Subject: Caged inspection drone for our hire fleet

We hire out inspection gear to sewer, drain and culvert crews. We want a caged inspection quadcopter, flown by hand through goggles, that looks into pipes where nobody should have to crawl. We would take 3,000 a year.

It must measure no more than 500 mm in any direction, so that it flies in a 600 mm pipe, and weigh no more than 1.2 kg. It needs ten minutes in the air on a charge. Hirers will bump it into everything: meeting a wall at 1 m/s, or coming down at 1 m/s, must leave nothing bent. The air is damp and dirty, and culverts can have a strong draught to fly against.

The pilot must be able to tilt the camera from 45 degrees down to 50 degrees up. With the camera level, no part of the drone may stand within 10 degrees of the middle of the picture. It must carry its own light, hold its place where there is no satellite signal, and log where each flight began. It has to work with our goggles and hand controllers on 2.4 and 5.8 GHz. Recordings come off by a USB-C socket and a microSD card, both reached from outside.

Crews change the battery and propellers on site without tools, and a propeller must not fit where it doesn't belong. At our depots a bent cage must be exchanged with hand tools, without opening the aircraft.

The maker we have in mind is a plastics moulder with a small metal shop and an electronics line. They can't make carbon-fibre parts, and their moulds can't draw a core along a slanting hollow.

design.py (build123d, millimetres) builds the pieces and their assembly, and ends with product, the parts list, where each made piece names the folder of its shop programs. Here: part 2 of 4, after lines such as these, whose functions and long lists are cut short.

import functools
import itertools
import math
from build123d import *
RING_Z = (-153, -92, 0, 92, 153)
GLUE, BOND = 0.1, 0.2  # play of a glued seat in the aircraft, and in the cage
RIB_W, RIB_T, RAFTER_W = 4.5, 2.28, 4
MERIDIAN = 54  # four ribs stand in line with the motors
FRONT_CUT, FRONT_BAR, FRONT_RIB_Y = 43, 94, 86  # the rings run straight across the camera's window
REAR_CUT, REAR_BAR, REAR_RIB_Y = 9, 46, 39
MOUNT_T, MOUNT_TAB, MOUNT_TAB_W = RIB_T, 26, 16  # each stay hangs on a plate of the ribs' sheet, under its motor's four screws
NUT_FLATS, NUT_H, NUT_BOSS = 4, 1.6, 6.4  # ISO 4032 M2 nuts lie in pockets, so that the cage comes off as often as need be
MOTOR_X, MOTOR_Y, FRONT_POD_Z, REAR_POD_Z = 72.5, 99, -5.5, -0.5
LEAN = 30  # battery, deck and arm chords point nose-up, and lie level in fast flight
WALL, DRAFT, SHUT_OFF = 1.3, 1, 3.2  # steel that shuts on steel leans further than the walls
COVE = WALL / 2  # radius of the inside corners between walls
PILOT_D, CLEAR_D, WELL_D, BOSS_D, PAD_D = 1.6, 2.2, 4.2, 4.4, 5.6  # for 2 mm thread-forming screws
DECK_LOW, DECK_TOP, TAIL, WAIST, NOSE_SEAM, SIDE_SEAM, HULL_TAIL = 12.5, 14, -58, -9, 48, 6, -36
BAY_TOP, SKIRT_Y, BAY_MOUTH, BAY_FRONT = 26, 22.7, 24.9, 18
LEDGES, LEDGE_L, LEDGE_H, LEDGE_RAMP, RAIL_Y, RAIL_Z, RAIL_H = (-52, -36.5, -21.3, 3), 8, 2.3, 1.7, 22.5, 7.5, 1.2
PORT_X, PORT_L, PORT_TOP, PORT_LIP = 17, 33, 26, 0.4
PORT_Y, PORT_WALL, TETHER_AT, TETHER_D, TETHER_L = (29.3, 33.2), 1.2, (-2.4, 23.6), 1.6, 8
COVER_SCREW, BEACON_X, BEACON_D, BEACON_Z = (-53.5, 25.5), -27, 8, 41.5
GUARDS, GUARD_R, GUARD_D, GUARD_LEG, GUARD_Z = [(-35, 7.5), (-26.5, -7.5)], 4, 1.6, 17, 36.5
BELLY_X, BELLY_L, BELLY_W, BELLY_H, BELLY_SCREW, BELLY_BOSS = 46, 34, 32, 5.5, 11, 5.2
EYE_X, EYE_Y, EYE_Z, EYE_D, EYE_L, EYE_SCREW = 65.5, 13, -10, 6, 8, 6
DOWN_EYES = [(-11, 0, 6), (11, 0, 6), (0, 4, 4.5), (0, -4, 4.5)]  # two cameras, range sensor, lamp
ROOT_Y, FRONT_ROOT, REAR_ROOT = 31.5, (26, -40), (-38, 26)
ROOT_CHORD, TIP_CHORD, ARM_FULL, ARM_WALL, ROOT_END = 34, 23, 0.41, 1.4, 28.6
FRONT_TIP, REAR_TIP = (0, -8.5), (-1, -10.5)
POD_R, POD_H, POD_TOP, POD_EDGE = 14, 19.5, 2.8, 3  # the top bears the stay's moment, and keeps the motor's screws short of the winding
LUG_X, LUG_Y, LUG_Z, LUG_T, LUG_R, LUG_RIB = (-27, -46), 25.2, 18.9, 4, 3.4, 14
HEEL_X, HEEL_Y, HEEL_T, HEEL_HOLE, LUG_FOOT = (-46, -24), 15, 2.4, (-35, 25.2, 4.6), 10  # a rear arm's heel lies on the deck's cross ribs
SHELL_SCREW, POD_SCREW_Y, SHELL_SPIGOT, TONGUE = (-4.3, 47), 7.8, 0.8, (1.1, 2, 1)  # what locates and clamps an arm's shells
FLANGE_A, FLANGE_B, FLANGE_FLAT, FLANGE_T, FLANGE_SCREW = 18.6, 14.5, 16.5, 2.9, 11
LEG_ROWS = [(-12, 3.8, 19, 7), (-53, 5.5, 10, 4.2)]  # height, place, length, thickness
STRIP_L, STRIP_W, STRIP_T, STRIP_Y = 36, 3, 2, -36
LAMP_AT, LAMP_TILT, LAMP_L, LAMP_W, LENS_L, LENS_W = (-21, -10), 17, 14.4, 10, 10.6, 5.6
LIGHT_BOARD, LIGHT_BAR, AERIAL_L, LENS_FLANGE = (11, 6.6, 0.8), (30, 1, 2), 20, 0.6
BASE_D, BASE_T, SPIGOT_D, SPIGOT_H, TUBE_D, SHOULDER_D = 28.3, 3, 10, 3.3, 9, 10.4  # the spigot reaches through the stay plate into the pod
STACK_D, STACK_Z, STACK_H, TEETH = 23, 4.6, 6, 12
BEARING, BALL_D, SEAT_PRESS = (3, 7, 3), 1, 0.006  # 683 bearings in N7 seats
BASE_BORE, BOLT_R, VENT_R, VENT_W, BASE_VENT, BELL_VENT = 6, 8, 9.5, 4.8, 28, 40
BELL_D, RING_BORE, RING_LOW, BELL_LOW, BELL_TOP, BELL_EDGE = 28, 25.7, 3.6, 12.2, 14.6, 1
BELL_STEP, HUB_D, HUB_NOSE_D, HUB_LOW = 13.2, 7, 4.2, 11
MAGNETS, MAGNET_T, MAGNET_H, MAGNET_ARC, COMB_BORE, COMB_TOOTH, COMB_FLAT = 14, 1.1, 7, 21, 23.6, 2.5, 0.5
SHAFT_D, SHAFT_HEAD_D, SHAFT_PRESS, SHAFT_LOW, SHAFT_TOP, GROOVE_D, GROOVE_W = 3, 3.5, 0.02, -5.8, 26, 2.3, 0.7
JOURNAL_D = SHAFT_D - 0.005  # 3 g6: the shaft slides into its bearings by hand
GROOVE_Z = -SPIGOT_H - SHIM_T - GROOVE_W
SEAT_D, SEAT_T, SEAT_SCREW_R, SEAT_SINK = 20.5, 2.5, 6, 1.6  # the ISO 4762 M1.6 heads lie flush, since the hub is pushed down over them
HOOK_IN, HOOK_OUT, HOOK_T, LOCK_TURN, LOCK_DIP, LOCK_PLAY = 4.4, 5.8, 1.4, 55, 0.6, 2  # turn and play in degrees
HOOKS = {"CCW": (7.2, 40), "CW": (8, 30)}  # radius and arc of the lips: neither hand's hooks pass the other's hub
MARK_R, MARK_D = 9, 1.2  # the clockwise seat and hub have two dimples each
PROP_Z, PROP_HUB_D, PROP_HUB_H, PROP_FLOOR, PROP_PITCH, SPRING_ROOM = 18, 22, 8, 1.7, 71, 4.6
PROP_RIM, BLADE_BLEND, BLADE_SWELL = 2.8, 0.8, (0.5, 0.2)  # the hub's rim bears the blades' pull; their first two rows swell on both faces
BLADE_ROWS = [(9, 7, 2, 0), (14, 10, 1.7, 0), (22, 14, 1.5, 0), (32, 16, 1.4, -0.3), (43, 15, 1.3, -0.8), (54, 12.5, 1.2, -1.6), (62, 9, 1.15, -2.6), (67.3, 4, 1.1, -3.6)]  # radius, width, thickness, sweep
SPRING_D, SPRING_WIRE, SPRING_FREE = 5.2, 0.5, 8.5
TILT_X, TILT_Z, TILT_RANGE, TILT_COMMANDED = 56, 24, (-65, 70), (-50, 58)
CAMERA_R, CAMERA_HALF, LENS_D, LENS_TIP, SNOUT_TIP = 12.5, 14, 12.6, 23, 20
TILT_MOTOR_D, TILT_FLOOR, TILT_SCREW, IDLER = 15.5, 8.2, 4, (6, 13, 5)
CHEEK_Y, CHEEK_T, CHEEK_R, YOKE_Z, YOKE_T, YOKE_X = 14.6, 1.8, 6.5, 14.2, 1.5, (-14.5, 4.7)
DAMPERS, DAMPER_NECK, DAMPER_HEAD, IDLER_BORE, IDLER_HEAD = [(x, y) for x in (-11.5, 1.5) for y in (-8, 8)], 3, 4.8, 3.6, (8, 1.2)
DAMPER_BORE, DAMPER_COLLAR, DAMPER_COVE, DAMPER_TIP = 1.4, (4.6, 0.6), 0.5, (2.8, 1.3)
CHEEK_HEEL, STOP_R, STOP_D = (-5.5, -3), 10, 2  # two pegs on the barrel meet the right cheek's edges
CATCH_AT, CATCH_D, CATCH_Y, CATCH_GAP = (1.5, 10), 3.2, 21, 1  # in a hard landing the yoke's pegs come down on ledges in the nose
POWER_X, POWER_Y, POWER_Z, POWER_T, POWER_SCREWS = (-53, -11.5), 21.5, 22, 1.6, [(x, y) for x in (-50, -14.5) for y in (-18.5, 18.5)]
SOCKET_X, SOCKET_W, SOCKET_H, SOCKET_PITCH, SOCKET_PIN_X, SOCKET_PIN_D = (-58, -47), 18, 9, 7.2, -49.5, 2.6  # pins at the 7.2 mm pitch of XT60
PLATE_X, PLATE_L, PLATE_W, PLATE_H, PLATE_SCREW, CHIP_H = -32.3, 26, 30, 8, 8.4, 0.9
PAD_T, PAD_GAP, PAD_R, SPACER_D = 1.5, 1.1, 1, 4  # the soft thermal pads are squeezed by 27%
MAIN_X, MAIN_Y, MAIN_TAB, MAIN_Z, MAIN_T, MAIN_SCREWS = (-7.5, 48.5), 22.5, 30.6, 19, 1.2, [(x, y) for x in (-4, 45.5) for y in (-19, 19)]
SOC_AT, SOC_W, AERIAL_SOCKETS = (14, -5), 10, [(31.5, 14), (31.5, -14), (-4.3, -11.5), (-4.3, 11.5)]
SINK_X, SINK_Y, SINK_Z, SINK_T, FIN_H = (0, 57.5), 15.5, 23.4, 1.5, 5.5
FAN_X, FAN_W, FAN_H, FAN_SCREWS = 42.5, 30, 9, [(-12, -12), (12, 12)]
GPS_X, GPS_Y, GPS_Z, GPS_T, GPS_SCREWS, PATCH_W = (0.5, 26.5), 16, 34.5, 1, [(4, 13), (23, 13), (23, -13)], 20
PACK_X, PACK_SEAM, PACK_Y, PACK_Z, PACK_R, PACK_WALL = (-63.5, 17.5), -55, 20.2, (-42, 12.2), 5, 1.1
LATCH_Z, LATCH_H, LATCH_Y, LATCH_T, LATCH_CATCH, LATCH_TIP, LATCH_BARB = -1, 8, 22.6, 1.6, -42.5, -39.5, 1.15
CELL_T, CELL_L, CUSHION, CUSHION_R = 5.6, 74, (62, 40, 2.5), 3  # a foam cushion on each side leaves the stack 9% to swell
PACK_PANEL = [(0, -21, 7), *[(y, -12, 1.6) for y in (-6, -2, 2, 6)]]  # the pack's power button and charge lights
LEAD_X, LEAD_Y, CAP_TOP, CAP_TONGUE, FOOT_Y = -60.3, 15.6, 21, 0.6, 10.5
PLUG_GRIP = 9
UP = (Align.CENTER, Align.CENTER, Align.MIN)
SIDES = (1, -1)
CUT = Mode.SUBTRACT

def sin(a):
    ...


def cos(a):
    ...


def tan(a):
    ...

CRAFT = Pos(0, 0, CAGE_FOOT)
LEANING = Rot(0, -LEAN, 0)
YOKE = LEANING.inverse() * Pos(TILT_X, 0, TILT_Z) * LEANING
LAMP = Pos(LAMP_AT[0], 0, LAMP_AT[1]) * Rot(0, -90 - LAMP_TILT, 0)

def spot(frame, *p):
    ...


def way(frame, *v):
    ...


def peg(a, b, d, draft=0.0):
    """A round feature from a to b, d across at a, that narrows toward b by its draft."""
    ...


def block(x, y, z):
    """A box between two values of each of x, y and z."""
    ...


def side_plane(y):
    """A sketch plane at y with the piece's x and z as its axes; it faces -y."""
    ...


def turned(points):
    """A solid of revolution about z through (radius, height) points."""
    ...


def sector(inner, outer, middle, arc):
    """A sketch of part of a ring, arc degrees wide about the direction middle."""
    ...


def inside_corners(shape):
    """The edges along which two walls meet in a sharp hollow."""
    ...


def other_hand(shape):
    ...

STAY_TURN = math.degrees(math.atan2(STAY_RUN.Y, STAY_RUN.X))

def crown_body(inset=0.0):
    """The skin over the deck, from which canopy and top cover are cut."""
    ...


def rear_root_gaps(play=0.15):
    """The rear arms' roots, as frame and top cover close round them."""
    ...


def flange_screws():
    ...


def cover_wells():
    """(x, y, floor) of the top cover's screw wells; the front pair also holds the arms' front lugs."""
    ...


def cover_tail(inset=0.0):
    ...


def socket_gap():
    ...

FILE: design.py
def make_top_cover():
    legs = [(x + s * GUARD_R, y) for x, y in GUARDS for s in SIDES]
    with BuildPart() as room:
        add(crown_body(WALL))
        split(bisect_by=cover_tail(WALL))
        add([peg((x, y, z), (x, y, 45), 6.2, -0.6) for x, y, z in cover_wells()], mode=CUT)
        add([peg((x, y, GUARD_Z - 1), (x, y, 45), 3.8, -DRAFT) for x, y in legs], mode=CUT)
    with BuildPart() as part:
        add(crown_body())
        add(block((TAIL - 2, WAIST - 0.2), (-40, 40), (BAY_TOP, 60)), mode=Mode.INTERSECT)
        split(bisect_by=cover_tail())
        add(peg((BEACON_X, 0, BEACON_Z), (BEACON_X, 0, BEACON_Z - 3), BEACON_D + 1, -5))
        add(room.part, mode=CUT)
        add([peg((x, y, z), (x, y, BAY_TOP), 6.2, -0.6) for x, y, z in cover_wells() if z < BAY_TOP])
        add([peg((x, y, z + WALL), (x, y, 45), WELL_D, -0.6) for x, y, z in cover_wells()], mode=CUT)
        add([peg((x, y, z), (x, y, 45), CLEAR_D) for x, y, z in cover_wells()], mode=CUT)
        add([peg((x, y, GUARD_Z), (x, y, 45), GUARD_D + GLUE / 2, -0.6) for x, y in legs], mode=CUT)
        add([*rear_root_gaps(), socket_gap(), peg((BEACON_X, 0, BAY_TOP), (BEACON_X, 0, BEACON_Z), 4.8)], mode=CUT)
        with BuildSketch(Plane.XY.offset(BAY_TOP + 7)):
            for x, length in ((-48.5, 11), (-15.5, 7)):
                with Locations((x, 0)):
                    with GridLocations(0, 4, 1, 8):
                        SlotOverall(length, 2)
        extrude(amount=20, mode=CUT)
    return part.part


def make_beacon_guard():
    with BuildPart() as part:
        with BuildLine(Plane.XZ) as path:
            Line((-GUARD_R, 0), (-GUARD_R, GUARD_LEG))
            ThreePointArc((-GUARD_R, GUARD_LEG), (0, GUARD_LEG + GUARD_R), (GUARD_R, GUARD_LEG))
            Line((GUARD_R, GUARD_LEG), (GUARD_R, 0))
        with BuildSketch():
            with Locations((-GUARD_R, 0)):
                Circle(GUARD_D / 2)
        sweep(path=path.wire())
    return part.part


def make_belly_cover():
    with BuildPart() as part:
        with BuildSketch():
            RectangleRounded(BELLY_L, BELLY_W, 7)
        extrude(amount=-BELLY_H, taper=12)
        fillet(part.edges().group_by(Axis.Z)[0], 1.5)
        with BuildSketch():
            RectangleRounded(BELLY_L - 2 * WALL, BELLY_W - 2 * WALL, 7 - WALL)
        extrude(amount=WALL - BELLY_H, taper=12, mode=CUT)
        fillet(inside_corners(part.part), COVE)
        for s in SIDES:
            at = lambda z: (0, s * BELLY_SCREW, z)
            add(peg(at(0), at(0.5 - BELLY_H), WELL_D + 2, -DRAFT))
            add([peg(at(-WALL), at(-BELLY_H), WELL_D, -DRAFT), peg(at(0), at(-BELLY_H), CLEAR_D)], mode=CUT)
        add([peg((x, y, 0), (x, y, -BELLY_H), d + 0.3) for x, y, d in DOWN_EYES], mode=CUT)
    return part.part


# ---------------------------------------------------------------- arms

def wing_station(front, y):
    """Middle and half chord of a left arm, y from the aircraft's middle, about its motor's seat."""
    (u, w), (x, z) = (FRONT_ROOT, FRONT_TIP) if front else (REAR_ROOT, REAR_TIP)
    pod = Vector(MOTOR_X, MOTOR_Y, FRONT_POD_Z) if front else Vector(-MOTOR_X, MOTOR_Y, REAR_POD_Z)
    tip, share = Vector(x, 0, z), (MOTOR_Y - y) / (MOTOR_Y - ROOT_Y)
    return tip + (spot(LEANING, u, ROOT_Y, w) - pod - tip) * share, (TIP_CHORD + (ROOT_CHORD - TIP_CHORD) * share) / 2


def wing(front, start, end, inset=0.0):
    with BuildPart() as part:
        for y in (start, end):
            middle, half = wing_station(front, y)
            with BuildSketch(side_plane(middle.Y)):
                with Locations((middle.X, middle.Z)):
                    Ellipse(half - 1.25 * inset, half * ARM_FULL - inset, rotation=LEAN)
        loft()
    return part.part


SEAM_REACH = math.hypot(cos(LEAN), ARM_FULL * sin(LEAN))
SEAM_SLOPE = (1 - ARM_FULL ** 2) * sin(LEAN) * cos(LEAN) / SEAM_REACH ** 2


def arm_seam(front):
    """The plane in which an arm's shells meet: through its foremost and rearmost lines."""
    tip, root = wing_station(front, MOTOR_Y)[0], wing_station(front, ROOT_Y)[0]
    return Plane(tip, x_dir=(1, 0, SEAM_SLOPE), z_dir=Vector(1, 0, SEAM_SLOPE).cross(tip - root))


def strip_plane(front, side=1):
    """The light strip's place in the trailing edge."""
    edge = [middle - Vector(1, 0, SEAM_SLOPE) * half * SEAM_REACH for middle, half in (wing_station(front, MOTOR_Y + STRIP_Y + k) for k in (0, 1))]
    handed = lambda v: Vector(v.X, side * v.Y, v.Z)
    return Plane(handed(edge[0]), x_dir=handed(edge[1] - edge[0]), z_dir=handed(arm_seam(front).z_dir))


def from_body(front):
    """The leaning frame as seen from a left pod."""
    return (Pos(-MOTOR_X, -MOTOR_Y, -FRONT_POD_Z) if front else Pos(MOTOR_X, -MOTOR_Y, -REAR_POD_Z)) * LEANING


def root_holes(front, upper):
    """(mouth, direction) of the root's screw holes, which lie askew to the mould and are drilled."""
    frame = from_body(front)
    if front:
        x, z = flange_screws()[0 if upper else 1]
        return [(spot(frame, x, ROOT_END, z), Vector(0, 1, 0))]
    return [] if upper else [(spot(frame, x, LUG_Y, LUG_Z + LUG_T), way(frame, 0, 0, -1)) for x in LUG_X]


def pod_body(upper, inset=0.0):
    with BuildPart() as part:
        if upper:
            top = -POD_TOP if inset > 0 else 0
            add(peg((0, 0, top), (0, 0, -POD_H - 2), 2 * (POD_R - inset), -DRAFT))
        else:
            add(peg((0, 0, inset - POD_H), (0, 0, 1), 2 * (POD_R - inset), -DRAFT))
            fillet(part.edges().sort_by(Axis.Z)[0], POD_EDGE - inset)
    return part.part


def leg_body(inset=0.0, short=0.0):
    with BuildPart() as part:
        for z, x, length, thick in LEG_ROWS:
            with BuildSketch(Plane.XY.offset(z)):
                with Locations((x, 0)):
                    SlotOverall(length - 2 * inset, thick - 2 * inset)
        loft()
        if short:
            split(bisect_by=Plane.XY.offset(LEG_ROWS[1][0] + short))
        else:
            fillet(part.edges().group_by(Axis.Z)[0], 1.5)
    return part.part


def lamp_notch():
    """The way for the lamp's leads through the pod's wall."""
    with BuildPart() as part:
        with BuildSketch(Plane.YZ.offset(-POD_R)):
            with Locations((0, -4)):
                Trapezoid(7, 16, 90 - SHUT_OFF, align=(Align.CENTER, Align.MAX))
        extrude(amount=2.5, both=True)
    return part.part


def lug_outlines():
    """The top faces of a rear arm's two lugs."""
    with BuildSketch() as sketch:
        Circle(LUG_R)
        Polygon((-LUG_R, 0), (LUG_R, 0), (LUG_R - 1, 4.6), (-LUG_R, 4.6), align=None)
    return [sketch.face().moved(from_body(False) * Pos(x + LUG_T / 2 * tan(LEAN), LUG_Y, LUG_Z + LUG_T)) for x in LUG_X]


def heel_outline():
    """The top face of the plate that joins the lugs and reaches in under the power board."""
    with BuildSketch() as sketch:
        with Locations((HEEL_X[0], HEEL_Y)):
            RectangleRounded(HEEL_X[1] - HEEL_X[0], ROOT_END + 1 - HEEL_Y, 1, align=(Align.MIN, Align.MIN))
    return sketch.face().moved(from_body(False) * Pos(0, 0, LUG_Z + HEEL_T))


def motor_seat_holes():
    """For the motor's spigot, its four screws and its wires."""
    with BuildSketch() as sketch:
        Circle(SPIGOT_D / 2 + 0.05)
        with PolarLocations(BOLT_R, 4, 45):
            Circle(CLEAR_D / 2)
        with Locations((0, -VENT_R + 0.5)):
            SlotOverall(7.6, 4)
    return sketch.sketch


def shell_screws(front, side=1):
    """Where the two screws that clamp an arm's shells, at the root and in the pod, cross the seam."""
    root = wing_station(front, SHELL_SCREW[1])[0]
    return [Vector(x, side * y, arm_seam(front).intersect(Axis((x, y, 0), (0, 0, 1))).Z) for x, y in ((root.X + SHELL_SCREW[0], root.Y), (0, POD_SCREW_Y))]


def shell_wells(front, more=0.0):
    return [peg(at - (0, 0, SHELL_SPIGOT + WALL - more), at - (0, 0, 14), WELL_D + 2 * more, -DRAFT) for at in shell_screws(front)]


def seam_tongue(front, play=0.0):
    """It stands on the lower shell along the leading edge; with play, it is the upper shell's rebate."""
    across, (near, far, high) = Vector(1, 0, SEAM_SLOPE), TONGUE
    ends = [middle + across * half * SEAM_REACH for middle, half in (wing_station(front, y) for y in (ROOT_Y + 4 - play, MOTOR_Y - POD_R - 3 + play))]
    corners = [end - across * back - (0, 0, 1.6) for end, s in zip(ends, SIDES) for back in (near - play / 2, far + 5 * play)[::s]]
    with BuildPart() as part:
        extrude(Face(Wire.make_polygon(corners)), 1.6 + high + play, dir=(0, 0, 1))
    return part.part


def lug_ribs():
    """They run on from the lugs inside the shell, and spread the root's moment into it."""
    with BuildPart() as part:
        with BuildSketch(Plane(from_body(False)).offset(LUG_Z + LUG_T)):
            with Locations(*[(x, ROOT_END) for x in LUG_X]):
                Polygon((-2, 0), (3, 0), (1.5 - LUG_RIB / 2, LUG_RIB), (-0.5 - LUG_RIB / 2, LUG_RIB), align=None)
        extrude(amount=LUG_T + 1, dir=(0, 0, -1))
        add(wing(False, ROOT_END, MOTOR_Y - 2, 0.5), mode=Mode.INTERSECT)
    return part.part


@functools.cache
def arm_shell(front, upper, drilled=True):
    """One shell of a left arm. The shop's moulds can't draw a core along the swept span, so each arm is two shells, tongued, screwed and bonded"""
    frame = from_body(front)
    with BuildPart() as part:
        if front:
            with BuildSketch(Plane(frame * side_plane(ROOT_END).location)):
                with Locations(FRONT_ROOT):
                    Ellipse(FLANGE_A, FLANGE_B)
            extrude(amount=-FLANGE_T - 1)
            seat = root_holes(front, upper)[0][0] + Vector(0, FLANGE_T, 0)
            split(bisect_by=Plane(seat, z_dir=(0, -1, tan(-0.7 if upper else 0.7))))
            for s in SIDES:
                end = spot(frame, FRONT_ROOT[0], ROOT_END, FRONT_ROOT[1]) + Vector(1, 0, SEAM_SLOPE) * s * FLANGE_FLAT
                split(bisect_by=Plane(end, z_dir=(-s, 0, tan(-DRAFT if upper else DRAFT))))
        add(wing(front, ROOT_END + 2 * front, MOTOR_Y - 1))
        add(pod_body(upper))
        if front and not upper:
            add(leg_body())
        add(wing(front, ROOT_END - 1, MOTOR_Y - 2, ARM_WALL), mode=CUT)
        add(pod_body(upper, ARM_WALL), mode=CUT)
        split(bisect_by=arm_seam(front), keep=Keep.TOP if upper else Keep.BOTTOM)
        with BuildSketch(strip_plane(front)):
            Rectangle(STRIP_L + GLUE, 2 * STRIP_W + 2)
        extrude(amount=(STRIP_T + GLUE) / 2, both=True, mode=CUT)
        screws = list(zip(shell_screws(front), (wing(front, ROOT_END, MOTOR_Y - 2, ARM_WALL / 3), pod_body(upper, ARM_WALL / 3))))
        if upper:
            for at, room in screws:
                add(peg(at - (0, 0, SHELL_SPIGOT), at + (0, 0, 14), BOSS_D, -DRAFT) & room)
                add(peg(at - (0, 0, SHELL_SPIGOT), at + (0, 0, 5), PILOT_D), mode=CUT)
            extrude(motor_seat_holes(), POD_TOP + 0.5, dir=(0, 0, -1), mode=CUT)
            add([lamp_notch(), seam_tongue(front, GLUE)], mode=CUT)
        else:
            for at, room in screws:
                add(peg(at, at - (0, 0, 14), WELL_D + 2.1, -DRAFT) & room)
                add([peg(at, at - (0, 0, SHELL_SPIGOT), BOSS_D + GLUE), peg(at, at - (0, 0, 3), CLEAR_D)], mode=CUT)
            add(shell_wells(front), mode=CUT)
            add(seam_tongue(front))
            with BuildSketch(Plane.XY.offset(-POD_H)):  # the motor's screws and their key pass here
                with PolarLocations(BOLT_R, 4, 45):
                    Circle(WELL_D / 2)
            extrude(amount=ARM_WALL + 0.5, mode=CUT)
            if front:
                add(leg_body(1.1, 9), mode=CUT)
            else:
                for outline in lug_outlines():
                    extrude(outline, LUG_T / cos(LEAN), dir=(0, 0, -1), taper=DRAFT)
                add(lug_ribs())
                extrude(heel_outline(), HEEL_T / cos(LEAN), dir=(0, 0, -1), taper=DRAFT)
                coax = spot(frame, *HEEL_HOLE[:2], LUG_Z + HEEL_T)
                add(peg(coax + (0, 0, 3), coax - (0, 0, 6), HEEL_HOLE[2], DRAFT), mode=CUT)
        if drilled:
            for mouth, along in root_holes(front, upper):
                add(peg(mouth - along, mouth + along * (LUG_T + 0.5), CLEAR_D), mode=CUT)
    return part.part


def make_front_left_arm():
    return arm_shell(True, True)


def make_front_right_arm():
    return other_hand(arm_shell(True, True))


def make_rear_left_arm():
    return arm_shell(False, True)


def make_rear_right_arm():
    return other_hand(arm_shell(False, True))


def make_front_left_arm_shell():
    return arm_shell(True, False)


def make_front_right_arm_shell():
    return other_hand(arm_shell(True, False))


def make_rear_left_arm_shell():
    return arm_shell(False, False)


def make_rear_right_arm_shell():
    return other_hand(arm_shell(False, False))


def lamp_body(inset=0.0):
    with BuildPart() as part:
        for z, x, length, width in ((-inset, 0, LAMP_L, LAMP_W), (-12, -0.6, LAMP_L + 1.8, LAMP_W + 2.5)):
            with BuildSketch(Plane.XY.offset(z)):
                with Locations((x, 0)):
                    RectangleRounded(length - 2 * inset, width - 2 * inset, 3.5 - inset)
        loft()
    return part.part


def make_lamp_housing():
    """The pod's tail; z is the way the lamp shines."""
    with BuildPart() as part:
        add(lamp_body())
        fillet(part.edges().group_by(Axis.Z)[-1], 0.8)
        add(lamp_body(1), mode=CUT)
        add(pod_body(True, -0.05).moved(LAMP.inverse() * Pos(0, 0, 2)), mode=CUT)
        with BuildSketch():
            SlotOverall(LENS_L + GLUE, LENS_W + GLUE)
        extrude(amount=-2, mode=CUT)
    return part.part


def make_lamp_lens():
    with BuildPart() as part:
        with BuildSketch(Plane.XY.offset(-1)):
            SlotOverall(LENS_L, LENS_W)
        extrude(amount=1.6)
        fillet(part.edges().group_by(Axis.Z)[-1], 0.5)
        with BuildSketch(Plane.XY.offset(-1)):
            RectangleRounded(LENS_L + 2 * LENS_FLANGE, LENS_W + 2 * LENS_FLANGE, 2.6)
        extrude(amount=-1)
        with BuildSketch(Plane.XY.offset(-2)):
            SlotOverall(LENS_L - 1.4, LENS_W - 1.4)
        extrude(amount=1.5, mode=CUT)
    return part.part


def make_light_strip():
    with BuildPart() as part:
        Box(STRIP_L, STRIP_W, STRIP_T)
    return part.part


# ---------------------------------------------------------------- motors and propellers

STACK_TOP = STACK_Z + STACK_H
EDGE = 0.3  # lead-in of turned seats


def vents(arc, first):
    with BuildSketch() as sketch:
        for k in range(4):
            with BuildLine(mode=Mode.PRIVATE) as line:
                CenterArc((0, 0), VENT_R, first + 90 * k - arc / 2, arc)
            SlotArc(line.edge(), VENT_W)
    return sketch.sketch


def make_motor_base():
    seat, width = (BEARING[1] - SEAT_PRESS) / 2, BEARING[2]
    with BuildPart() as part:
        add(turned([(seat + EDGE, -SPIGOT_H), (SPIGOT_D / 2 - EDGE, -SPIGOT_H), (SPIGOT_D / 2, EDGE - SPIGOT_H), (SPIGOT_D / 2, 0), (BASE_D / 2, 0), (BASE_D / 2, BASE_T),
                    (SHOULDER_D / 2, BASE_T), (SHOULDER_D / 2, STACK_Z), (TUBE_D / 2, STACK_Z), (TUBE_D / 2, STACK_TOP - EDGE), (TUBE_D / 2 - EDGE, STACK_TOP),
                    (seat + EDGE, STACK_TOP), (seat, STACK_TOP - EDGE), (seat, STACK_TOP - width), (BASE_BORE / 2, STACK_TOP - width),
                    (BASE_BORE / 2, width - SPIGOT_H), (seat, width - SPIGOT_H), (seat, EDGE - SPIGOT_H)]))
        extrude(vents(BASE_VENT, 0), BASE_T, dir=(0, 0, 1), mode=CUT)
        with PolarLocations(BOLT_R, 4, 45):
            Cylinder(1, BASE_T, align=UP, mode=CUT)  # M2
    return part.part


def make_motor_bell():
    bore, step = (JOURNAL_D - SHAFT_PRESS) / 2, RING_BORE / 2 - 0.02
    with BuildPart() as part:
        add(turned([(bore, STACK_TOP), (HUB_NOSE_D / 2, STACK_TOP), (HUB_NOSE_D / 2, HUB_LOW), (HUB_D / 2, HUB_LOW), (HUB_D / 2, BELL_LOW), (step - EDGE, BELL_LOW), (step, BELL_LOW + EDGE),
                    (step, BELL_STEP), (BELL_D / 2, BELL_STEP), (BELL_D / 2, BELL_TOP - BELL_EDGE), (BELL_D / 2 - BELL_EDGE, BELL_TOP), (bore, BELL_TOP)]))
        extrude(vents(BELL_VENT, 45), BELL_TOP, dir=(0, 0, 1), mode=CUT)
        with PolarLocations(SEAT_SCREW_R, 2, 90):
            Cylinder(0.8, BELL_TOP, align=UP, mode=CUT)  # M1.6
    return part.part


def make_flux_ring():
    with BuildPart() as part:
        with BuildSketch(Plane.XY.offset(RING_LOW)):
            Circle(BELL_D / 2)
            Circle(RING_BORE / 2, mode=CUT)
        extrude(amount=BELL_STEP - RING_LOW)
    return part.part


MAGNET_Z = STACK_Z + (STACK_H - MAGNET_H) / 2


def make_magnet_comb():
    """It lies against the bell and sets the magnets' pitch and height."""
    top, outer = MAGNET_Z + MAGNET_H, RING_BORE / 2 - 0.03
    with BuildPart() as part:
        for radius, mode in ((outer, Mode.ADD), (COMB_BORE / 2, CUT)):
            with BuildSketch(Plane.XY.offset(top)):
                Circle(radius)
                Rectangle(2 * (radius - COMB_FLAT), BELL_D, mode=Mode.INTERSECT)  # the gate's scar lies on one flat, and the other balances it
            extrude(amount=BELL_LOW - top, mode=mode)
        with BuildSketch(Plane.XY.offset(top)):
            for k in range(MAGNETS):
                add(sector(COMB_BORE / 2, outer - 0.1, 360 * (k + 0.5) / MAGNETS, 360 / MAGNETS - MAGNET_ARC - 0.4))
            Rectangle(2 * (outer - COMB_FLAT), BELL_D, mode=Mode.INTERSECT)
        extrude(amount=-COMB_TOOTH)
    return part.part


def make_motor_shaft():
    """It is pressed into the bell up to the shoulder of the propeller's pilot."""
    r, head = JOURNAL_D / 2, SHAFT_HEAD_D / 2
    with BuildPart() as part:
        add(turned([(0, SHAFT_LOW), (r - EDGE, SHAFT_LOW), (r, SHAFT_LOW + EDGE), (r, BELL_TOP), (head, BELL_TOP), (head, SHAFT_TOP - EDGE), (head - EDGE, SHAFT_TOP), (0, SHAFT_TOP)]))
        with BuildSketch(Plane.XY.offset(GROOVE_Z)):  # DIN 6799 groove
            Circle(SHAFT_D)
            Circle(GROOVE_D / 2, mode=CUT)
        extrude(amount=GROOVE_W, mode=CUT)
    return part.part


HOOK_Z = PROP_Z + PROP_FLOOR - LOCK_DIP - BELL_TOP  # underside of the hooks' lips, over the bell


def propeller_seat(hand):
    lip, arc = HOOKS[hand]
    with BuildPart() as part:
        with BuildSketch():
            Circle(SEAT_D / 2)
            Circle(SHAFT_HEAD_D / 2 + 0.05, mode=CUT)
            with PolarLocations(SEAT_SCREW_R, 2, 90):
                Circle(0.9, mode=CUT)
            for a in (0, 180):
                add(sector(HOOK_OUT, lip + 0.2, a, arc + 4), mode=CUT)
        extrude(amount=SEAT_T)
        with Locations((0, 0, SEAT_T - SEAT_SINK)):
            with PolarLocations(SEAT_SCREW_R, 2, 90):
                Cylinder(1.7, SEAT_SINK, align=UP, mode=CUT)
        for a in (0, 180):
            extrude(Plane.XY.offset(SEAT_T) * sector(HOOK_IN, HOOK_OUT, a, arc), HOOK_Z - SEAT_T)
            extrude(Plane.XY.offset(HOOK_Z) * sector(HOOK_IN, lip, a, arc), HOOK_T, taper=8)
        if hand == "CW":
            add([peg((0, s * MARK_R, SEAT_T - 0.4), (0, s * MARK_R, SEAT_T), MARK_D) for s in SIDES], mode=CUT)
    return part.part


def make_propeller_seat_cw():
    return propeller_seat("CW")


def make_propeller_seat_ccw():
    return propeller_seat("CCW")


def blade_slope(r):
    return min(PROP_PITCH / (2 * math.pi * r), 0.58)


def propeller(hand):
    """Pushed down on its spring and twisted, the hub rises until the seat's hooks lie in two dips of its floor."""
    (lip, arc), pocket = HOOKS[hand], PROP_HUB_D / 2 - PROP_RIM
    with BuildPart() as blade:
        for (r, width, thick, sweep_back), swell in itertools.zip_longest(BLADE_ROWS, BLADE_SWELL, fillvalue=0):
            point = lambda f, up: (sweep_back + f * width, PROP_HUB_H / 2 + f * width * blade_slope(r) + up + math.copysign(swell, up))
            with BuildSketch(Plane.YZ.offset(r)):
                with BuildLine():
                    back = Spline(point(0.5, 0.35), point(0.15, thick - 0.4), point(-0.5, 0.3))
                    face = Spline(point(-0.5, -0.3), point(0.15, -0.4), point(0.5, -0.35))
                    Line(back @ 1, face @ 0)
                    Line(face @ 1, back @ 0)
                make_face()
        loft()
    with BuildPart() as part:
        add(peg((0, 0, 0), (0, 0, PROP_HUB_H), PROP_HUB_D, DRAFT))
        with PolarLocations(0, 3):
            add(blade.part)
        fillet(part.edges().filter_by(GeomType.BSPLINE).filter_by(lambda e: math.hypot((e @ 0.5).X, (e @ 0.5).Y) < PROP_HUB_D / 2), BLADE_BLEND)
        add(turned([(HOOK_IN - 0.2, PROP_FLOOR), (pocket, PROP_FLOOR), (pocket + 0.1, PROP_HUB_H), (HOOK_IN - 0.3, PROP_HUB_H)]), mode=CUT)
        add(peg((0, 0, 0), (0, 0, SPRING_ROOM), SPRING_D + 0.6, DRAFT), mode=CUT)
        Cylinder(SHAFT_HEAD_D / 2 + 0.05, PROP_HUB_H, align=UP, mode=CUT)
        for a in (0, 180):
            extrude(sector(HOOK_IN - 0.2, HOOK_OUT + 0.2, a - LOCK_TURN / 2, arc + LOCK_TURN + LOCK_PLAY), PROP_FLOOR, mode=CUT)
            extrude(sector(HOOK_IN - 0.2, lip + 0.2, a - LOCK_TURN, arc + 4), PROP_FLOOR, mode=CUT)
            extrude(Plane.XY.offset(PROP_FLOOR - LOCK_DIP) * sector(HOOK_OUT, lip + 0.2, a, arc + LOCK_PLAY), LOCK_DIP, mode=CUT)
        if hand == "CW":
            add([peg((0, s * 3, PROP_HUB_H - 0.4), (0, s * 3, PROP_HUB_H), MARK_D) for s in SIDES], mode=CUT)
    return part.part


def make_propeller_ccw():
    return propeller("CCW")


def make_propeller_cw():
    return other_hand(propeller("CW"))


SPRING_FITTED = PROP_Z + SPRING_ROOM - BELL_TOP - SEAT_T


def make_propeller_spring():
    with BuildPart() as part:
        Cylinder(SPRING_D / 2, SPRING_FITTED, align=UP)
        Cylinder(SPRING_D / 2 - SPRING_WIRE, SPRING_FITTED, align=UP, mode=CUT)
    return part.part


# ---------------------------------------------------------------- camera

def camera_pocket(side):
    return (TILT_MOTOR_D + 0.6, TILT_FLOOR) if side > 0 else (IDLER[1] + GLUE, CAMERA_HALF - IDLER[2])


CHEEK = [(CHEEK_R, 0), (YOKE_X[1], YOKE_Z + YOKE_T), (YOKE_X[0], YOKE_Z + YOKE_T), (YOKE_X[0], YOKE_Z - 1), CHEEK_HEEL]


def stop_angles():
    """Where the barrel's pegs stand, so that one meets the cheek's rear edge at the lowest tilt and the other its front edge at the highest."""
    angles = []
    for ((x0, z0), (x1, z1)), tilt, s in zip((CHEEK[3:], CHEEK[:2]), TILT_RANGE, (-1, 1)):
        outward = math.degrees(math.atan2(x0 - x1, z1 - z0))
        reach = x0 * cos(outward) + z0 * sin(outward) + STOP_D / 2
        angles.append(outward + s * math.degrees(math.acos(reach / STOP_R)) + LEAN - tilt)
    return angles

def camera_half(side):
    """Half of the camera's barrel: the left one holds the tilt motor, the right one the idler bearing."""
    y = lambda v: (0, side * v, 0)
    pocket, floor = camera_pocket(side)
    with BuildPart() as part:
        add(peg(y(0), y(CAMERA_HALF), 2 * CAMERA_R, DRAFT))
        fillet(part.edges().sort_by(Axis.Y)[-1 if side > 0 else 0], 1.2)
        add(peg((6, 0, 0), (SNOUT_TIP, 0, 0), LENS_D + 2.5))
        split(bisect_by=Plane.XZ, keep=Keep.BOTTOM if side > 0 else Keep.TOP)
        add(peg(y(0), y(CAMERA_HALF - 1.1), 2 * CAMERA_R - 2.2, DRAFT), mode=CUT)
        add(peg(y(floor - 1.1), y(CAMERA_HALF - 0.5), pocket + 2, -DRAFT))
        fillet(inside_corners(part.part).filter_by(GeomType.CIRCLE), COVE)
        add(peg(y(floor), y(CAMERA_HALF), pocket, -0.6), mode=CUT)
        add(peg((8, 0, 0), (SNOUT_TIP, 0, 0), LENS_D + GLUE), mode=CUT)
        if side > 0:
            add([peg((0, 0, s * TILT_SCREW), (0, CAMERA_HALF, s * TILT_SCREW), 1.8) for s in SIDES], mode=CUT)
        else:
            add(peg(y(0), y(CAMERA_HALF), IDLER[1] - 2), mode=CUT)
            add([peg(*[(STOP_R * cos(a), -v, STOP_R * sin(a)) for v in (CAMERA_HALF - 0.5, CHEEK_Y + CHEEK_T - 0.2)], STOP_D) for a in stop_angles()])
    return part.part


def make_left_camera_shell():
    return camera_half(1)


def make_right_camera_shell():
    return camera_half(-1)


def yoke_gap():
    with BuildPart() as part:
        with BuildSketch(Plane.YZ):
            with Locations((0, 3)):
                Trapezoid(2 * CHEEK_Y + 0.2, 2 * (YOKE_Z - 3), 89.4)
        extrude(amount=20, both=True)
    return part.part


def make_camera_yoke():
    with BuildPart() as part:
        with BuildSketch(Plane.XZ):
            Circle(CHEEK_R)
            Polygon(*CHEEK, align=None)
        extrude(amount=CHEEK_Y + CHEEK_T, both=True)
        add(yoke_gap(), mode=CUT)
        add([peg((CATCH_AT[0], s * (CHEEK_Y + CHEEK_T), CATCH_AT[1]), (CATCH_AT[0], s * CATCH_Y, CATCH_AT[1]), CATCH_D, DRAFT) for s in SIDES])
        add([peg((x, y, YOKE_Z), (x, y, YOKE_Z + YOKE_T), DAMPER_NECK) for x, y in DAMPERS], mode=CUT)
        add([peg((s * TILT_SCREW, 0, 0), (s * TILT_SCREW, 20, 0), 1.8) for s in SIDES], mode=CUT)
        add([peg((0, 0, 0), (0, -20, 0), IDLER[0] + GLUE), peg((0, 0, 0), (0, 20, 0), IDLER_BORE)], mode=CUT)
    return part.part


IDLER_D, IDLER_L, IDLER_MOUTH = IDLER[0] - 0.03, CHEEK_Y + CHEEK_T - CAMERA_HALF + IDLER[2], 0.5


def make_idler_pin():
    """Hollow and of nylon, with both mouths flared: it is also the bush for the camera's wires."""
    r, bore, (head, high) = IDLER_D / 2, IDLER_BORE / 2, IDLER_HEAD
    return turned([(bore, IDLER_MOUTH - high), (bore + IDLER_MOUTH, -high), (head / 2, -high), (head / 2, 0), (r, 0), (r, IDLER_L - EDGE), (r - EDGE, IDLER_L),
                   (bore + IDLER_MOUTH, IDLER_L), (bore, IDLER_L - IDLER_MOUTH)])


DAMPER_GAP = DECK_LOW - YOKE.position.Z - YOKE_Z - YOKE_T


def make_damper():
    """Of silicone, 30 Shore A: a hollow waist between two collars, soft enough to keep the rotors' shaking from the camera."""
    neck, half, (collar, thick), (tip, high) = DAMPER_NECK / 2, DAMPER_GAP / 2, DAMPER_COLLAR, DAMPER_TIP
    end = [(neck, half - thick), (collar / 2, half - thick), (collar / 2, half), (neck, half), (neck, half + YOKE_T), (DAMPER_HEAD / 2, half + YOKE_T),
           (tip / 2, half + YOKE_T + high), (DAMPER_BORE / 2, half + YOKE_T + high)]
    with BuildPart() as part:
        with BuildSketch(Plane.XZ) as section:
            with BuildLine():
                Polyline(*[(r, s * z) for s in SIDES for r, z in end[::s]], close=True)
            make_face()
            fillet(section.vertices().sort_by_distance((0, 0, 0))[:2], DAMPER_COVE)
        revolve(axis=Axis.Z)
    return part.part


# ---------------------------------------------------------------- boards and cooling

def bare_board(x, half, thick, holes, corner=2):
    with BuildPart() as part:
        with BuildSketch():
            with Locations(((x[0] + x[1]) / 2, 0)):
                RectangleRounded(x[1] - x[0], 2 * half, corner)
            for hole in holes:
                with Locations(hole):
                    Circle(CLEAR_D / 2, mode=CUT)
        extrude(amount=thick)
    return part.part


def make_power_board():
    with BuildPart() as part:
        add(bare_board(POWER_X, POWER_Y, POWER_T, POWER_SCREWS + [(PLATE_X + s * PLATE_SCREW, 0) for s in SIDES]))
        with Locations(*[(SOCKET_PIN_X, s * SOCKET_PITCH / 2) for s in SIDES]):
            Cylinder(SOCKET_PIN_D / 2, POWER_T, align=UP, mode=CUT)
    return part.part


def make_main_board():
    with BuildPart() as part:
        add(bare_board(MAIN_X, MAIN_Y, MAIN_T, MAIN_SCREWS))
        add(block((PORT_X - PORT_L / 2 + PORT_WALL + 0.3, PORT_X + PORT_L / 2 - PORT_WALL - 0.3), (0, MAIN_TAB), (0, MAIN_T)))
        fillet(part.edges().filter_by(Axis.Z).filter_by(lambda e: e.center().Y > MAIN_Y - 0.1 and abs(e.center().X - PORT_X) < PORT_L / 2), 1)
    return part.part


def make_satellite_board():
    return bare_board(GPS_X, GPS_Y, GPS_T, GPS_SCREWS)


def make_light_board():
    return bare_board((-LIGHT_BOARD[0] / 2, LIGHT_BOARD[0] / 2), LIGHT_BOARD[1] / 2, LIGHT_BOARD[2], [])


SINK_TOP = SINK_Z + SINK_T
SOC_TOP = MAIN_Z + MAIN_T + 1.4


def sink_threads():
    """(x, y, top, depth) of the heat sink's M2 holes."""
    return [(x, y, GPS_Z, GPS_Z - SINK_Z) for x, y in GPS_SCREWS] + [(FAN_X + x, y, SINK_TOP, 3) for x, y in FAN_SCREWS]


def make_heat_sink(drilled=True):
    with BuildPart() as part:
        with BuildSketch(Plane.XY.offset(SINK_Z)):
            with Locations((SINK_X[0], 0)):
                RectangleRounded(SINK_X[1] - SINK_X[0], 2 * SINK_Y + 1, 3, align=(Align.MIN, Align.CENTER))
            for x, y in MAIN_SCREWS:
                SlotCenterPoint((max(x, 1), y * 0.8), (x, y), 5.4)
        extrude(amount=SINK_T)
        with BuildSketch(Plane.XY.offset(SINK_TOP)):
            with Locations(((GPS_X[0] + GPS_X[1]) / 2, 0)):
                with GridLocations(0, 3.8, 1, 5):
                    SlotOverall(24, 1.7)
        extrude(amount=FIN_H, taper=3)
        with BuildSketch(Plane.XY.offset(SINK_Z)):
            with Locations(SOC_AT):
                RectangleRounded(SOC_W + 3, SOC_W + 3, 2)
        extrude(amount=SOC_TOP + PAD_GAP - SINK_Z, taper=5)  # it presses the processor's pad
        add([peg((x, y, SINK_Z), (x, y, MAIN_Z + MAIN_T), 4.8, 3) for x, y in MAIN_SCREWS])
        add([peg((x, y, SINK_TOP), (x, y, GPS_Z), 4.8, 2) for x, y in GPS_SCREWS])
        add([peg((FAN_X + x, y, SINK_Z), (FAN_X + x, y, SINK_TOP - 3), 4.6, 5) for x, y in FAN_SCREWS])
        if drilled:
            add([peg((x, y, SINK_TOP), (x, y, MAIN_Z), CLEAR_D) for x, y in MAIN_SCREWS], mode=CUT)
            add([peg((x, y, top), (x, y, top - depth), 2) for x, y, top, depth in sink_threads()], mode=CUT)
    return part.part


def heat_plate_section():
    """Corners (across, up) of the finned extrusion over the motor switches."""
    fins = [(k * (PLATE_W - 1) / 8, 0.5 if k else 2) for k in range(-4, 5)]
    comb = [p for y, half in fins for p in ((y - half, 2), (y - half, PLATE_H), (y + half, PLATE_H), (y + half, 2))]
    return [(PLATE_W / 2, 0), *comb[-2:0:-1], (-PLATE_W / 2, 0)]


def make_heat_plate():
    with BuildPart() as part:
        with BuildSketch(Plane.YZ):
            Polygon(*heat_plate_section(), align=None)
        extrude(amount=PLATE_L / 2, both=True)
        with GridLocations(2 * PLATE_SCREW, 0, 2, 1):
            Cylinder(1, PLATE_H, align=UP, mode=CUT)  # M2
    return part.part


def make_power_pad():
    with BuildPart() as part:
        with BuildSketch():
            RectangleRounded(PLATE_L, PLATE_W, PAD_R)
            with GridLocations(2 * PLATE_SCREW, 0, 2, 1):
                Circle(SPACER_D / 2 + 0.1, mode=CUT)
        extrude(amount=PAD_T)
    return part.part


# ---------------------------------------------------------------- battery

PACK_MID, PACK_H = (PACK_Z[0] + PACK_Z[1]) / 2, PACK_Z[1] - PACK_Z[0]


def pack_body(end, inset=0.0):
    """The battery from its seam to one end."""
    reach = end - PACK_SEAM
    with BuildPart() as part:
        with BuildSketch(Plane.YZ.offset(PACK_SEAM)):
            with Locations((0, PACK_MID)):
                RectangleRounded(2 * (PACK_Y - inset), PACK_H - 2 * inset, PACK_R - inset)
        extrude(amount=reach - math.copysign(inset, reach), taper=0.6)
        fillet(part.edges().group_by(Axis.X)[-1 if reach > 0 else 0], 1.6 - inset)
    return part.part


def pack_tongue(play=0.0):
    """The step that locates the cap in the case for welding."""
    with BuildPart() as part:
        with BuildSketch(Plane.YZ.offset(PACK_SEAM)):
            with Locations((0, PACK_MID)):
                for inset, mode in ((PACK_WALL / 2 - play, Mode.ADD), (PACK_WALL + 4 * play, CUT)):
                    RectangleRounded(2 * (PACK_Y - inset), PACK_H - 2 * inset, PACK_R - inset, mode=mode)
        extrude(amount=CAP_TONGUE)
    return part.part


def make_battery_case():
    with BuildPart() as part:
        add(block((PACK_SEAM, 12), (-RAIL_Y, RAIL_Y), (RAIL_Z, RAIL_Z + RAIL_H)))
        flanks = pack_body(PACK_X[1]).moved(Pos(0, 0, PACK_R)) & block((PACK_SEAM, 12), (-RAIL_Y, RAIL_Y), (0, RAIL_Z))
        for wall in (flanks, pack_body(PACK_X[1])):  # the rails blend into the flat flanks under them and the round shoulders over them
            add(wall)
            fillet(inside_corners(part.part), PACK_WALL / 2)
        with BuildSketch():
            Polygon((PACK_SEAM, -RAIL_Y), (6, -RAIL_Y), (12, 2 - PACK_Y), (12, PACK_Y - 2), (6, RAIL_Y), (PACK_SEAM, RAIL_Y), align=None)
        extrude(amount=PACK_H, mode=Mode.INTERSECT)
        split(bisect_by=Plane((5, 0, RAIL_Z), z_dir=(-sin(8), 0, cos(8))))  # the rails' noses rise
        add(pack_body(PACK_X[1]))
        add([pack_body(PACK_X[1], PACK_WALL), pack_tongue(0.03)], mode=CUT)
    return part.part


def lead_hood(inset=0.0):
    """The part of the cap that rises behind the frame and guides the leads."""
    with BuildPart() as part:
        with BuildSketch(Plane.YZ.offset(TAIL - 0.3)):
            with Locations((0, CAP_TOP - inset)):
                RectangleRounded(2 * (PACK_Y - 0.3 - inset), CAP_TOP - PACK_Z[1] - inset if inset else 20, 2.5 - inset, align=(Align.CENTER, Align.MAX))
        extrude(amount=PACK_X[0] + inset - TAIL + 0.3, taper=DRAFT)
    return part.part


def lead_notches():
    with BuildPart() as part:
        with BuildSketch(Plane.XY.offset(CAP_TOP)):
            with Locations(*[(LEAD_X, s * (LEAD_Y - 1)) for s in SIDES]):
                RectangleRounded(4, 7, 1.9)
                Polygon(*[(x, s * (3.5 + x * tan(SHUT_OFF))) for s in SIDES for x in (7, 0)[::s]], align=None)
        extrude(amount=PACK_Z[1] - PACK_R - CAP_TOP)
    return part.part


def make_battery_cap():
    inner = LATCH_Y - LATCH_T
    with BuildPart() as part:
        add([pack_body(PACK_X[0]), pack_tongue(), lead_hood() - lead_hood(PACK_WALL)])
        with BuildSketch(Plane.XY.offset(LATCH_Z)):  # a latch on each side: root, finger pad, barb
            Polygon((-62.5, PACK_Y - 1), (-60, PACK_Y - 1), (-60, inner), (LATCH_TIP, inner + 0.55), (LATCH_TIP, LATCH_Y - 0.1), (LATCH_CATCH + 0.6, LATCH_Y + LATCH_BARB),
                    (LATCH_CATCH, LATCH_Y + LATCH_BARB), (LATCH_CATCH, LATCH_Y), (-47, LATCH_Y), (-47.5, LATCH_Y + 1), (-53, LATCH_Y + 1), (-54.5, LATCH_Y), (-61, LATCH_Y), align=None)
            mirror(about=Plane.XZ)
        extrude(amount=LATCH_H / 2, both=True)
        add([pack_body(PACK_X[0], PACK_WALL), lead_notches()], mode=CUT)
        add([peg((PACK_X[0], y, z), (PACK_SEAM, y, z), d + 0.6) for y, z, d in PACK_PANEL], mode=CUT)
    return part.part


def make_cell_cushion():
    with BuildPart() as part:
        with BuildSketch():
            RectangleRounded(*CUSHION[:2], CUSHION_R)
        extrude(amount=CUSHION[2])
    return part.part


BATTERY_FOOT = [(-67.5, -42.5), (-56, -49.2), (-47, -43), (-47, PACK_Z[0]), (PACK_X[0], PACK_Z[0]), (PACK_X[0], -32), (-64.3, -32)]
BATTERY_FOOT_W = 8


def make_battery_foot():
    with BuildPart() as part:
        with BuildSketch(Plane.XZ):
            Polygon(*BATTERY_FOOT, align=None)
        extrude(amount=BATTERY_FOOT_W / 2, both=True)
        corners = part.edges().filter_by(Axis.Y)
        fillet([corners.sort_by(Axis.X)[0], corners.sort_by(Axis.Z)[0]], 2)
    return part.part


# ---------------------------------------------------------------- bought parts

def make_tapping_screw(length):
    with BuildPart() as part:
        add(turned([(0, -length), (0.2, -length), (1, 1.6 - length), (1, 0), (1.9, 0), (1.9, 0.95), (1.3, 1.65), (0, 1.65)]))
        with BuildSketch(Plane.XY.offset(0.8)):
            Rectangle(2, 0.5)
            Rectangle(0.5, 2)
        extrude(amount=1, mode=CUT)
    return part.part


def make_cap_screw(d, length):
    head = {1.6: 3, 2: 3.8}[d] / 2
    with BuildPart() as part:
        add(turned([(0, -length), (d / 2 - 0.2, -length), (d / 2, 0.2 - length), (d / 2, 0), (head, 0), (head, d), (0, d)]))
        with BuildSketch(Plane.XY.offset(0.45 * d)):
            RegularPolygon(0.75, 6, major_radius=False)
        extrude(amount=d, mode=CUT)
    return part.part


def make_nut():
    with BuildPart() as part:
        with BuildSketch():
            RegularPolygon(NUT_FLATS / 2, 6, major_radius=False)
            Circle(1, mode=CUT)
        extrude(amount=NUT_H)
    return part.part


def make_plain_ring(inner, outer, width):
    with BuildPart() as part:
        Cylinder(outer / 2, width, align=UP)
        Cylinder(inner / 2, width, align=UP, mode=CUT)
    return part.part


def make_bearing_ring(outer):
    bore, outside, width = BEARING
    with BuildPart() as part:
        add(make_plain_ring(4.5, outside, width) if outer else make_plain_ring(bore, 4.3, width))
        with Locations((0, 0, width / 2)):
            Torus((bore + outside) / 4, BALL_D / 2 + (0 if outer else 0.02), mode=Mode.ADD if outer else CUT)
    return part.part


def make_shaft_clip():
    with BuildPart() as part:
        with BuildSketch():
            Circle(3)
            Circle(GROOVE_D / 2, mode=CUT)
            Polygon((0, -0.95), (3, -1.4), (3, 1.4), (0, 0.95), align=None, mode=CUT)
        extrude(amount=0.6)
    return part.part


def make_stator_stack():
    with BuildPart() as part:
        with BuildSketch(Plane.XY.offset(STACK_Z)):
            Circle(6)
            with PolarLocations(8.3, TEETH):
                Rectangle(5.6, 1.6)
            for k in range(TEETH):
                add(sector(STACK_D / 2 - 0.8, STACK_D / 2, 360 * k / TEETH, 23))
            Circle(TUBE_D / 2 + 0.02, mode=CUT)
        extrude(amount=STACK_H)
    return part.part


def make_stator_winding():
    with BuildPart() as coil:
        with BuildSketch(Plane.YZ.offset(6.3)):
            with Locations((0, STACK_Z + STACK_H / 2)):
                RectangleRounded(3.2, STACK_H + 2.4, 1.2)
                Rectangle(1.6, STACK_H, mode=CUT)
        extrude(amount=4.1)
    with BuildPart() as part:
        add(turned([(5.8, STACK_Z - 0.8), (6.8, STACK_Z - 0.8), (6.8, STACK_Z - 0.1), (5.8, STACK_Z - 0.1)]))
        with PolarLocations(0, TEETH):
            add(coil.part)
    return part.part


def make_magnet():
    with BuildPart() as part:
        extrude(sector(RING_BORE / 2 - 0.03 - MAGNET_T, RING_BORE / 2 - 0.03, 0, MAGNET_ARC), MAGNET_H)
    return part.part


def make_tilt_stator():
    with BuildPart() as part:
        add([peg((0, CHEEK_Y, 0), (0, CHEEK_Y - 2.6, 0), TILT_MOTOR_D - 0.5), peg((0, CHEEK_Y, 0), (0, TILT_FLOOR + 1, 0), 4)])
        add([peg((s * TILT_SCREW, CHEEK_Y, 0), (s * TILT_SCREW, CHEEK_Y - 2.6, 0), 1.6) for s in SIDES], mode=CUT)
    return part.part


def make_tilt_rotor():
    with BuildPart() as part:
        add(peg((0, TILT_FLOOR, 0), (0, CHEEK_Y - 2.9, 0), TILT_MOTOR_D))
        add(peg((0, CHEEK_Y, 0), (0, TILT_FLOOR + 0.95, 0), 4.06), mode=CUT)
        add([peg((0, TILT_FLOOR, s * TILT_SCREW), (0, TILT_FLOOR + 3.5, s * TILT_SCREW), 1.6) for s in SIDES], mode=CUT)
    return part.part


def make_camera_module():
    with BuildPart() as part:
        add(block((-8, 8), (-5.2, 5.2), (-6, 6)))
        add(peg((8, 0, 0), (LENS_TIP, 0, 0), LENS_D))
        add(peg((LENS_TIP, 0, 0), (LENS_TIP - 1.5, 0, 0), LENS_D - 2), mode=CUT)
    return part.part


def make_camera_lens():
    with BuildPart() as part:
        with BuildSketch():
            with BuildLine():
                Polyline((LENS_TIP, 0), (LENS_TIP - 1.5, 0), (LENS_TIP - 1.5, LENS_D / 2 - 1), (LENS_TIP - 1.1, LENS_D / 2 - 1))
                TangentArc((LENS_TIP, 0), (LENS_TIP - 1.1, LENS_D / 2 - 1), tangent=(0, 1))
            make_face()
        revolve(axis=Axis.X)
    return part.part


def make_forward_sensors():
    with BuildPart() as part:
        add(block((-1.2, 0), (-EYE_Y - 4, EYE_Y + 4), (-4, 4)))
        add(block((-5.4, 0), (-1.9, 1.9), (-6, 6)))
        add(block((-5.4, -2.7), (-1.45, 1.45), (-5.6, 5.6)), mode=CUT)  # JST SH 10 socket
        for s in SIDES:
            add([block((0, 2.5), (s * EYE_Y - 3.5, s * EYE_Y + 3.5), (-3.5, 3.5)), peg((0, s * EYE_Y, 0), (EYE_L, s * EYE_Y, 0), EYE_D)])
            add([peg((EYE_L, s * EYE_Y, 0), (EYE_L - 0.6, s * EYE_Y, 0), EYE_D - 1.4, 45), peg((-2, s * EYE_SCREW, 0), (0, s * EYE_SCREW, 0), CLEAR_D)], mode=CUT)
    return part.part


def make_downward_sensors():
    with BuildPart() as part:
        with BuildSketch():
            RectangleRounded(28.5, 15, 3)
        extrude(amount=WALL - BELLY_H)
        for x, y, d in DOWN_EYES:
            add(peg((x, y, 0), (x, y, -BELLY_H), d))
            add(peg((x, y, -BELLY_H), (x, y, 0.5 - BELLY_H), d - 1.2, 45), mode=CUT)
        add(block((-6.5, 6.5), (-1.9, 1.9), (0, 4.2)))
        add(block((-6.1, 6.1), (-1.45, 1.45), (1.5, 4.2)), mode=CUT)  # JST SH 11 socket
    return part.part


def make_fan_case():
    with BuildPart() as part:
        with BuildSketch():
            RectangleRounded(FAN_W, FAN_W, 4)
            with Locations(*FAN_SCREWS):
                Circle(CLEAR_D / 2, mode=CUT)
        extrude(amount=FAN_H)
        add([peg((0, 0, 1), (0, 0, FAN_H - 1), FAN_W - 3), peg((0, 0, 1), (0, 0, FAN_H), 24.5), block((-FAN_W, 0), (-9, 9), (1, FAN_H - 1))], mode=CUT)
        add([peg((x, y, 2), (x, y, FAN_H), 4.4) for x, y in FAN_SCREWS], mode=CUT)
        add(peg((0, 0, 1), (0, 0, 6), 8))
    return part.part


def make_fan_wheel():
    with BuildPart() as part:
        add([peg((0, 0, 1.5), (0, 0, FAN_H - 0.3), 15), peg((0, 0, 1.5), (0, 0, 2.1), 23)])
        with BuildSketch(Plane.XY.offset(2.1)):
            with PolarLocations(9.6, 23):
                Rectangle(4.6, 0.4, rotation=40)
        extrude(amount=FAN_H - 3.4)
        add(peg((0, 0, 1), (0, 0, 6.05), 8.08), mode=CUT)
        with BuildSketch(Plane.XY.offset(FAN_H)):
            with PolarLocations(2.2, 3):
                Circle(0.7)
        extrude(amount=-1, mode=CUT)
    return part.part


def make_battery_socket():
    """About its mouth, on the board's top face."""
    with BuildPart() as part:
        with BuildSketch(Plane.YZ):
            RectangleRounded(SOCKET_W, SOCKET_H, 1.5, align=(Align.CENTER, Align.MIN))
        extrude(amount=SOCKET_X[1] - SOCKET_X[0])
        extrude(Plane.YZ * plug_outline(0.05), 7, mode=CUT)
        add([peg((1, s * SOCKET_PITCH / 2, SOCKET_H / 2), (7, s * SOCKET_PITCH / 2, SOCKET_H / 2), 3.5) for s in SIDES])
        add([peg(*[(SOCKET_PIN_X - SOCKET_X[0], s * SOCKET_PITCH / 2, z) for z in (0, -POWER_T - 1)], SOCKET_PIN_D - 0.3) for s in SIDES])
        add(data_pins(2))
    return part.part


def data_pins(start):
    """Between the poles: the clock and data contacts of the pack's gauge."""
    return [peg((start, 0, SOCKET_H / 2 + s * 1.5), (7, 0, SOCKET_H / 2 + s * 1.5), 0.8) for s in SIDES]


def plug_outline(play=0.0):
    with BuildSketch() as sketch:
        with Locations((0, SOCKET_H / 2)):
            Rectangle(15.5 + 2 * play, 7 + 2 * play)
        chamfer(sketch.vertices().group_by(Axis.X)[0], 2)
    return sketch.sketch


def make_battery_plug():
    with BuildPart() as part:
        with BuildSketch(Plane.YZ):
            RectangleRounded(SOCKET_W - 2, SOCKET_H + 2, 2, align=(Align.CENTER, Align.MIN))
        extrude(amount=-PLUG_GRIP)
        fillet(part.edges().group_by(Axis.X)[0], 1.5)
        add([peg(*[(x, s * (SOCKET_W / 2 - 1.1), z) for z in (2.5, SOCKET_H - 0.5)], 1.2) for x in (-6.5, -4.5, -2.5) for s in SIDES])
        extrude(Plane.YZ * plug_outline(), 6.8)
        add(data_pins(0.5), mode=CUT)
        add([peg((0.5, s * SOCKET_PITCH / 2, SOCKET_H / 2), (7, s * SOCKET_PITCH / 2, SOCKET_H / 2), 3.5) for s in SIDES], mode=CUT)
    return part.part


def make_cell_pack():
    """Six pouches on edge, with the protection board across their tabs."""
    with BuildPart() as part:
        with BuildSketch(Plane.YZ.offset(PACK_X[1] - PACK_WALL)):
            with Locations((0, PACK_MID)):
                with GridLocations(CELL_T - 0.02, 0, 6, 1):
                    RectangleRounded(CELL_T + 0.1, PACK_H - 4.6, 2.6)
        extrude(amount=-CELL_L)
        add(block((PACK_X[0] + 1.5, TAIL + 1), (-18, 18), (PACK_Z[0] + 5, PACK_Z[1] - 5)))
        add([peg((PACK_X[0] + 0.1, y, z), (TAIL, y, z), d) for y, z, d in PACK_PANEL])
    return part.part


def make_chip(length, width, high):
    with BuildPart() as part:
        Box(length, width, high, align=UP)
    return part.part


def make_patch_aerial():
    with BuildPart() as part:
        Box(PATCH_W, PATCH_W, 4, align=UP)
        chamfer(part.edges().filter_by(Axis.Z), 2)
    return part.part


def make_leg_aerial():
    with BuildPart() as part:
        Cylinder(1.25, AERIAL_L, align=UP)
    return part.part


def make_beacon():
    with BuildPart() as part:
        Cylinder(BEACON_D / 2, 7.5, align=UP)
        fillet(part.edges().sort_by(Axis.Z)[-1], 3.5)
    return part.part


# ---------------------------------------------------------------- pin order of the sockets, for boards and harnesses alike

def lanes(unit, pairs):
    return [f"{unit}_{pair}{pole}" for pair in pairs for pole in "PN"]


LINK_PINS = ["VLINK", "VLINK", "GND", "GND", "BAT_SCL", "BAT_SDA", "CURRENT", "M1", "M2", "M3", "M4"]
GPS_PINS = ["AUX", "GND", "GPS_TX", "GPS_RX", "SCL", "SDA"]
CAMERA_PINS = ["AUX", "GND", *lanes("CAM", "01C23"), "CAM_SCL", "CAM_SDA"]
TILT_PINS = ["TILT_U", "TILT_V", "TILT_W", "AUX", "GND", "HALL_A", "HALL_B"]
FORWARD_PINS = ["AUX", "GND", *lanes("FWD", "ACB"), "EYE_SCL", "EYE_SDA"]
DOWNWARD_PINS = ["+5V", "GND", *lanes("DWN", "ACB"), "EYE_SCL", "EYE_SDA", "BELLY_LIGHT"]
HEADLAMP_PINS = ["HEAD_A", "HEAD_K"]
SUPPLY_PINS = ["+5V", "GND"]


# ---------------------------------------------------------------- assembly

ROTORS = {1: ("front left", 1, 1, 20), 2: ("front right", 1, -1, 0), 3: ("rear right", -1, -1, 180), 4: ("rear left", -1, 1, 205)}  # end, side, blade's angle
PODS = [CRAFT * Pos(end * MOTOR_X, side * MOTOR_Y, FRONT_POD_Z if end > 0 else REAR_POD_Z) for _, end, side, _ in ROTORS.values()]
MOTORS = [pod * Pos(0, 0, MOUNT_T) for pod in PODS]
BELLS = [motor * Rot(0, 0, r[3]) for motor, r in zip(MOTORS, ROTORS.values())]
MOUNTS = [pod * Pos(0, 0, MOUNT_T / 2) * Rot(90 - 90 * side, 90 - 90 * end, 0) * Pos(0, 0, -MOUNT_T / 2) for pod, (_, end, side, _) in zip(PODS, ROTORS.values())]
STAYS = [motor * Rot(0, 0, side * (90 - end * (90 - STAY_TURN))) for motor, (_, end, side, _) in zip(MOTORS, ROTORS.values())]
RIBS = ([CRAFT * Rot(0, 0, side * (90 - end * (90 - MERIDIAN))) for _, end, side, _ in ROTORS.values()]
        + [CRAFT * Pos(-FRONT_CUT, s * FRONT_RIB_Y) for s in SIDES] + [CRAFT * Pos(REAR_CUT, s * REAR_RIB_Y) * Rot(0, 0, 180) for s in SIDES]
        + [CRAFT * Rot(0, 0, s * 90) for s in SIDES])
STRIPS = [pod * strip_plane(end > 0, side).location for pod, (_, end, side, _) in zip(PODS, ROTORS.values())]
UPRIGHT = Rot(90, 0, 0) * Pos(0, 0, -RIB_T / 2)
CROSSINGS = [(k, z) for k in range(10) for z in RING_Z if z]
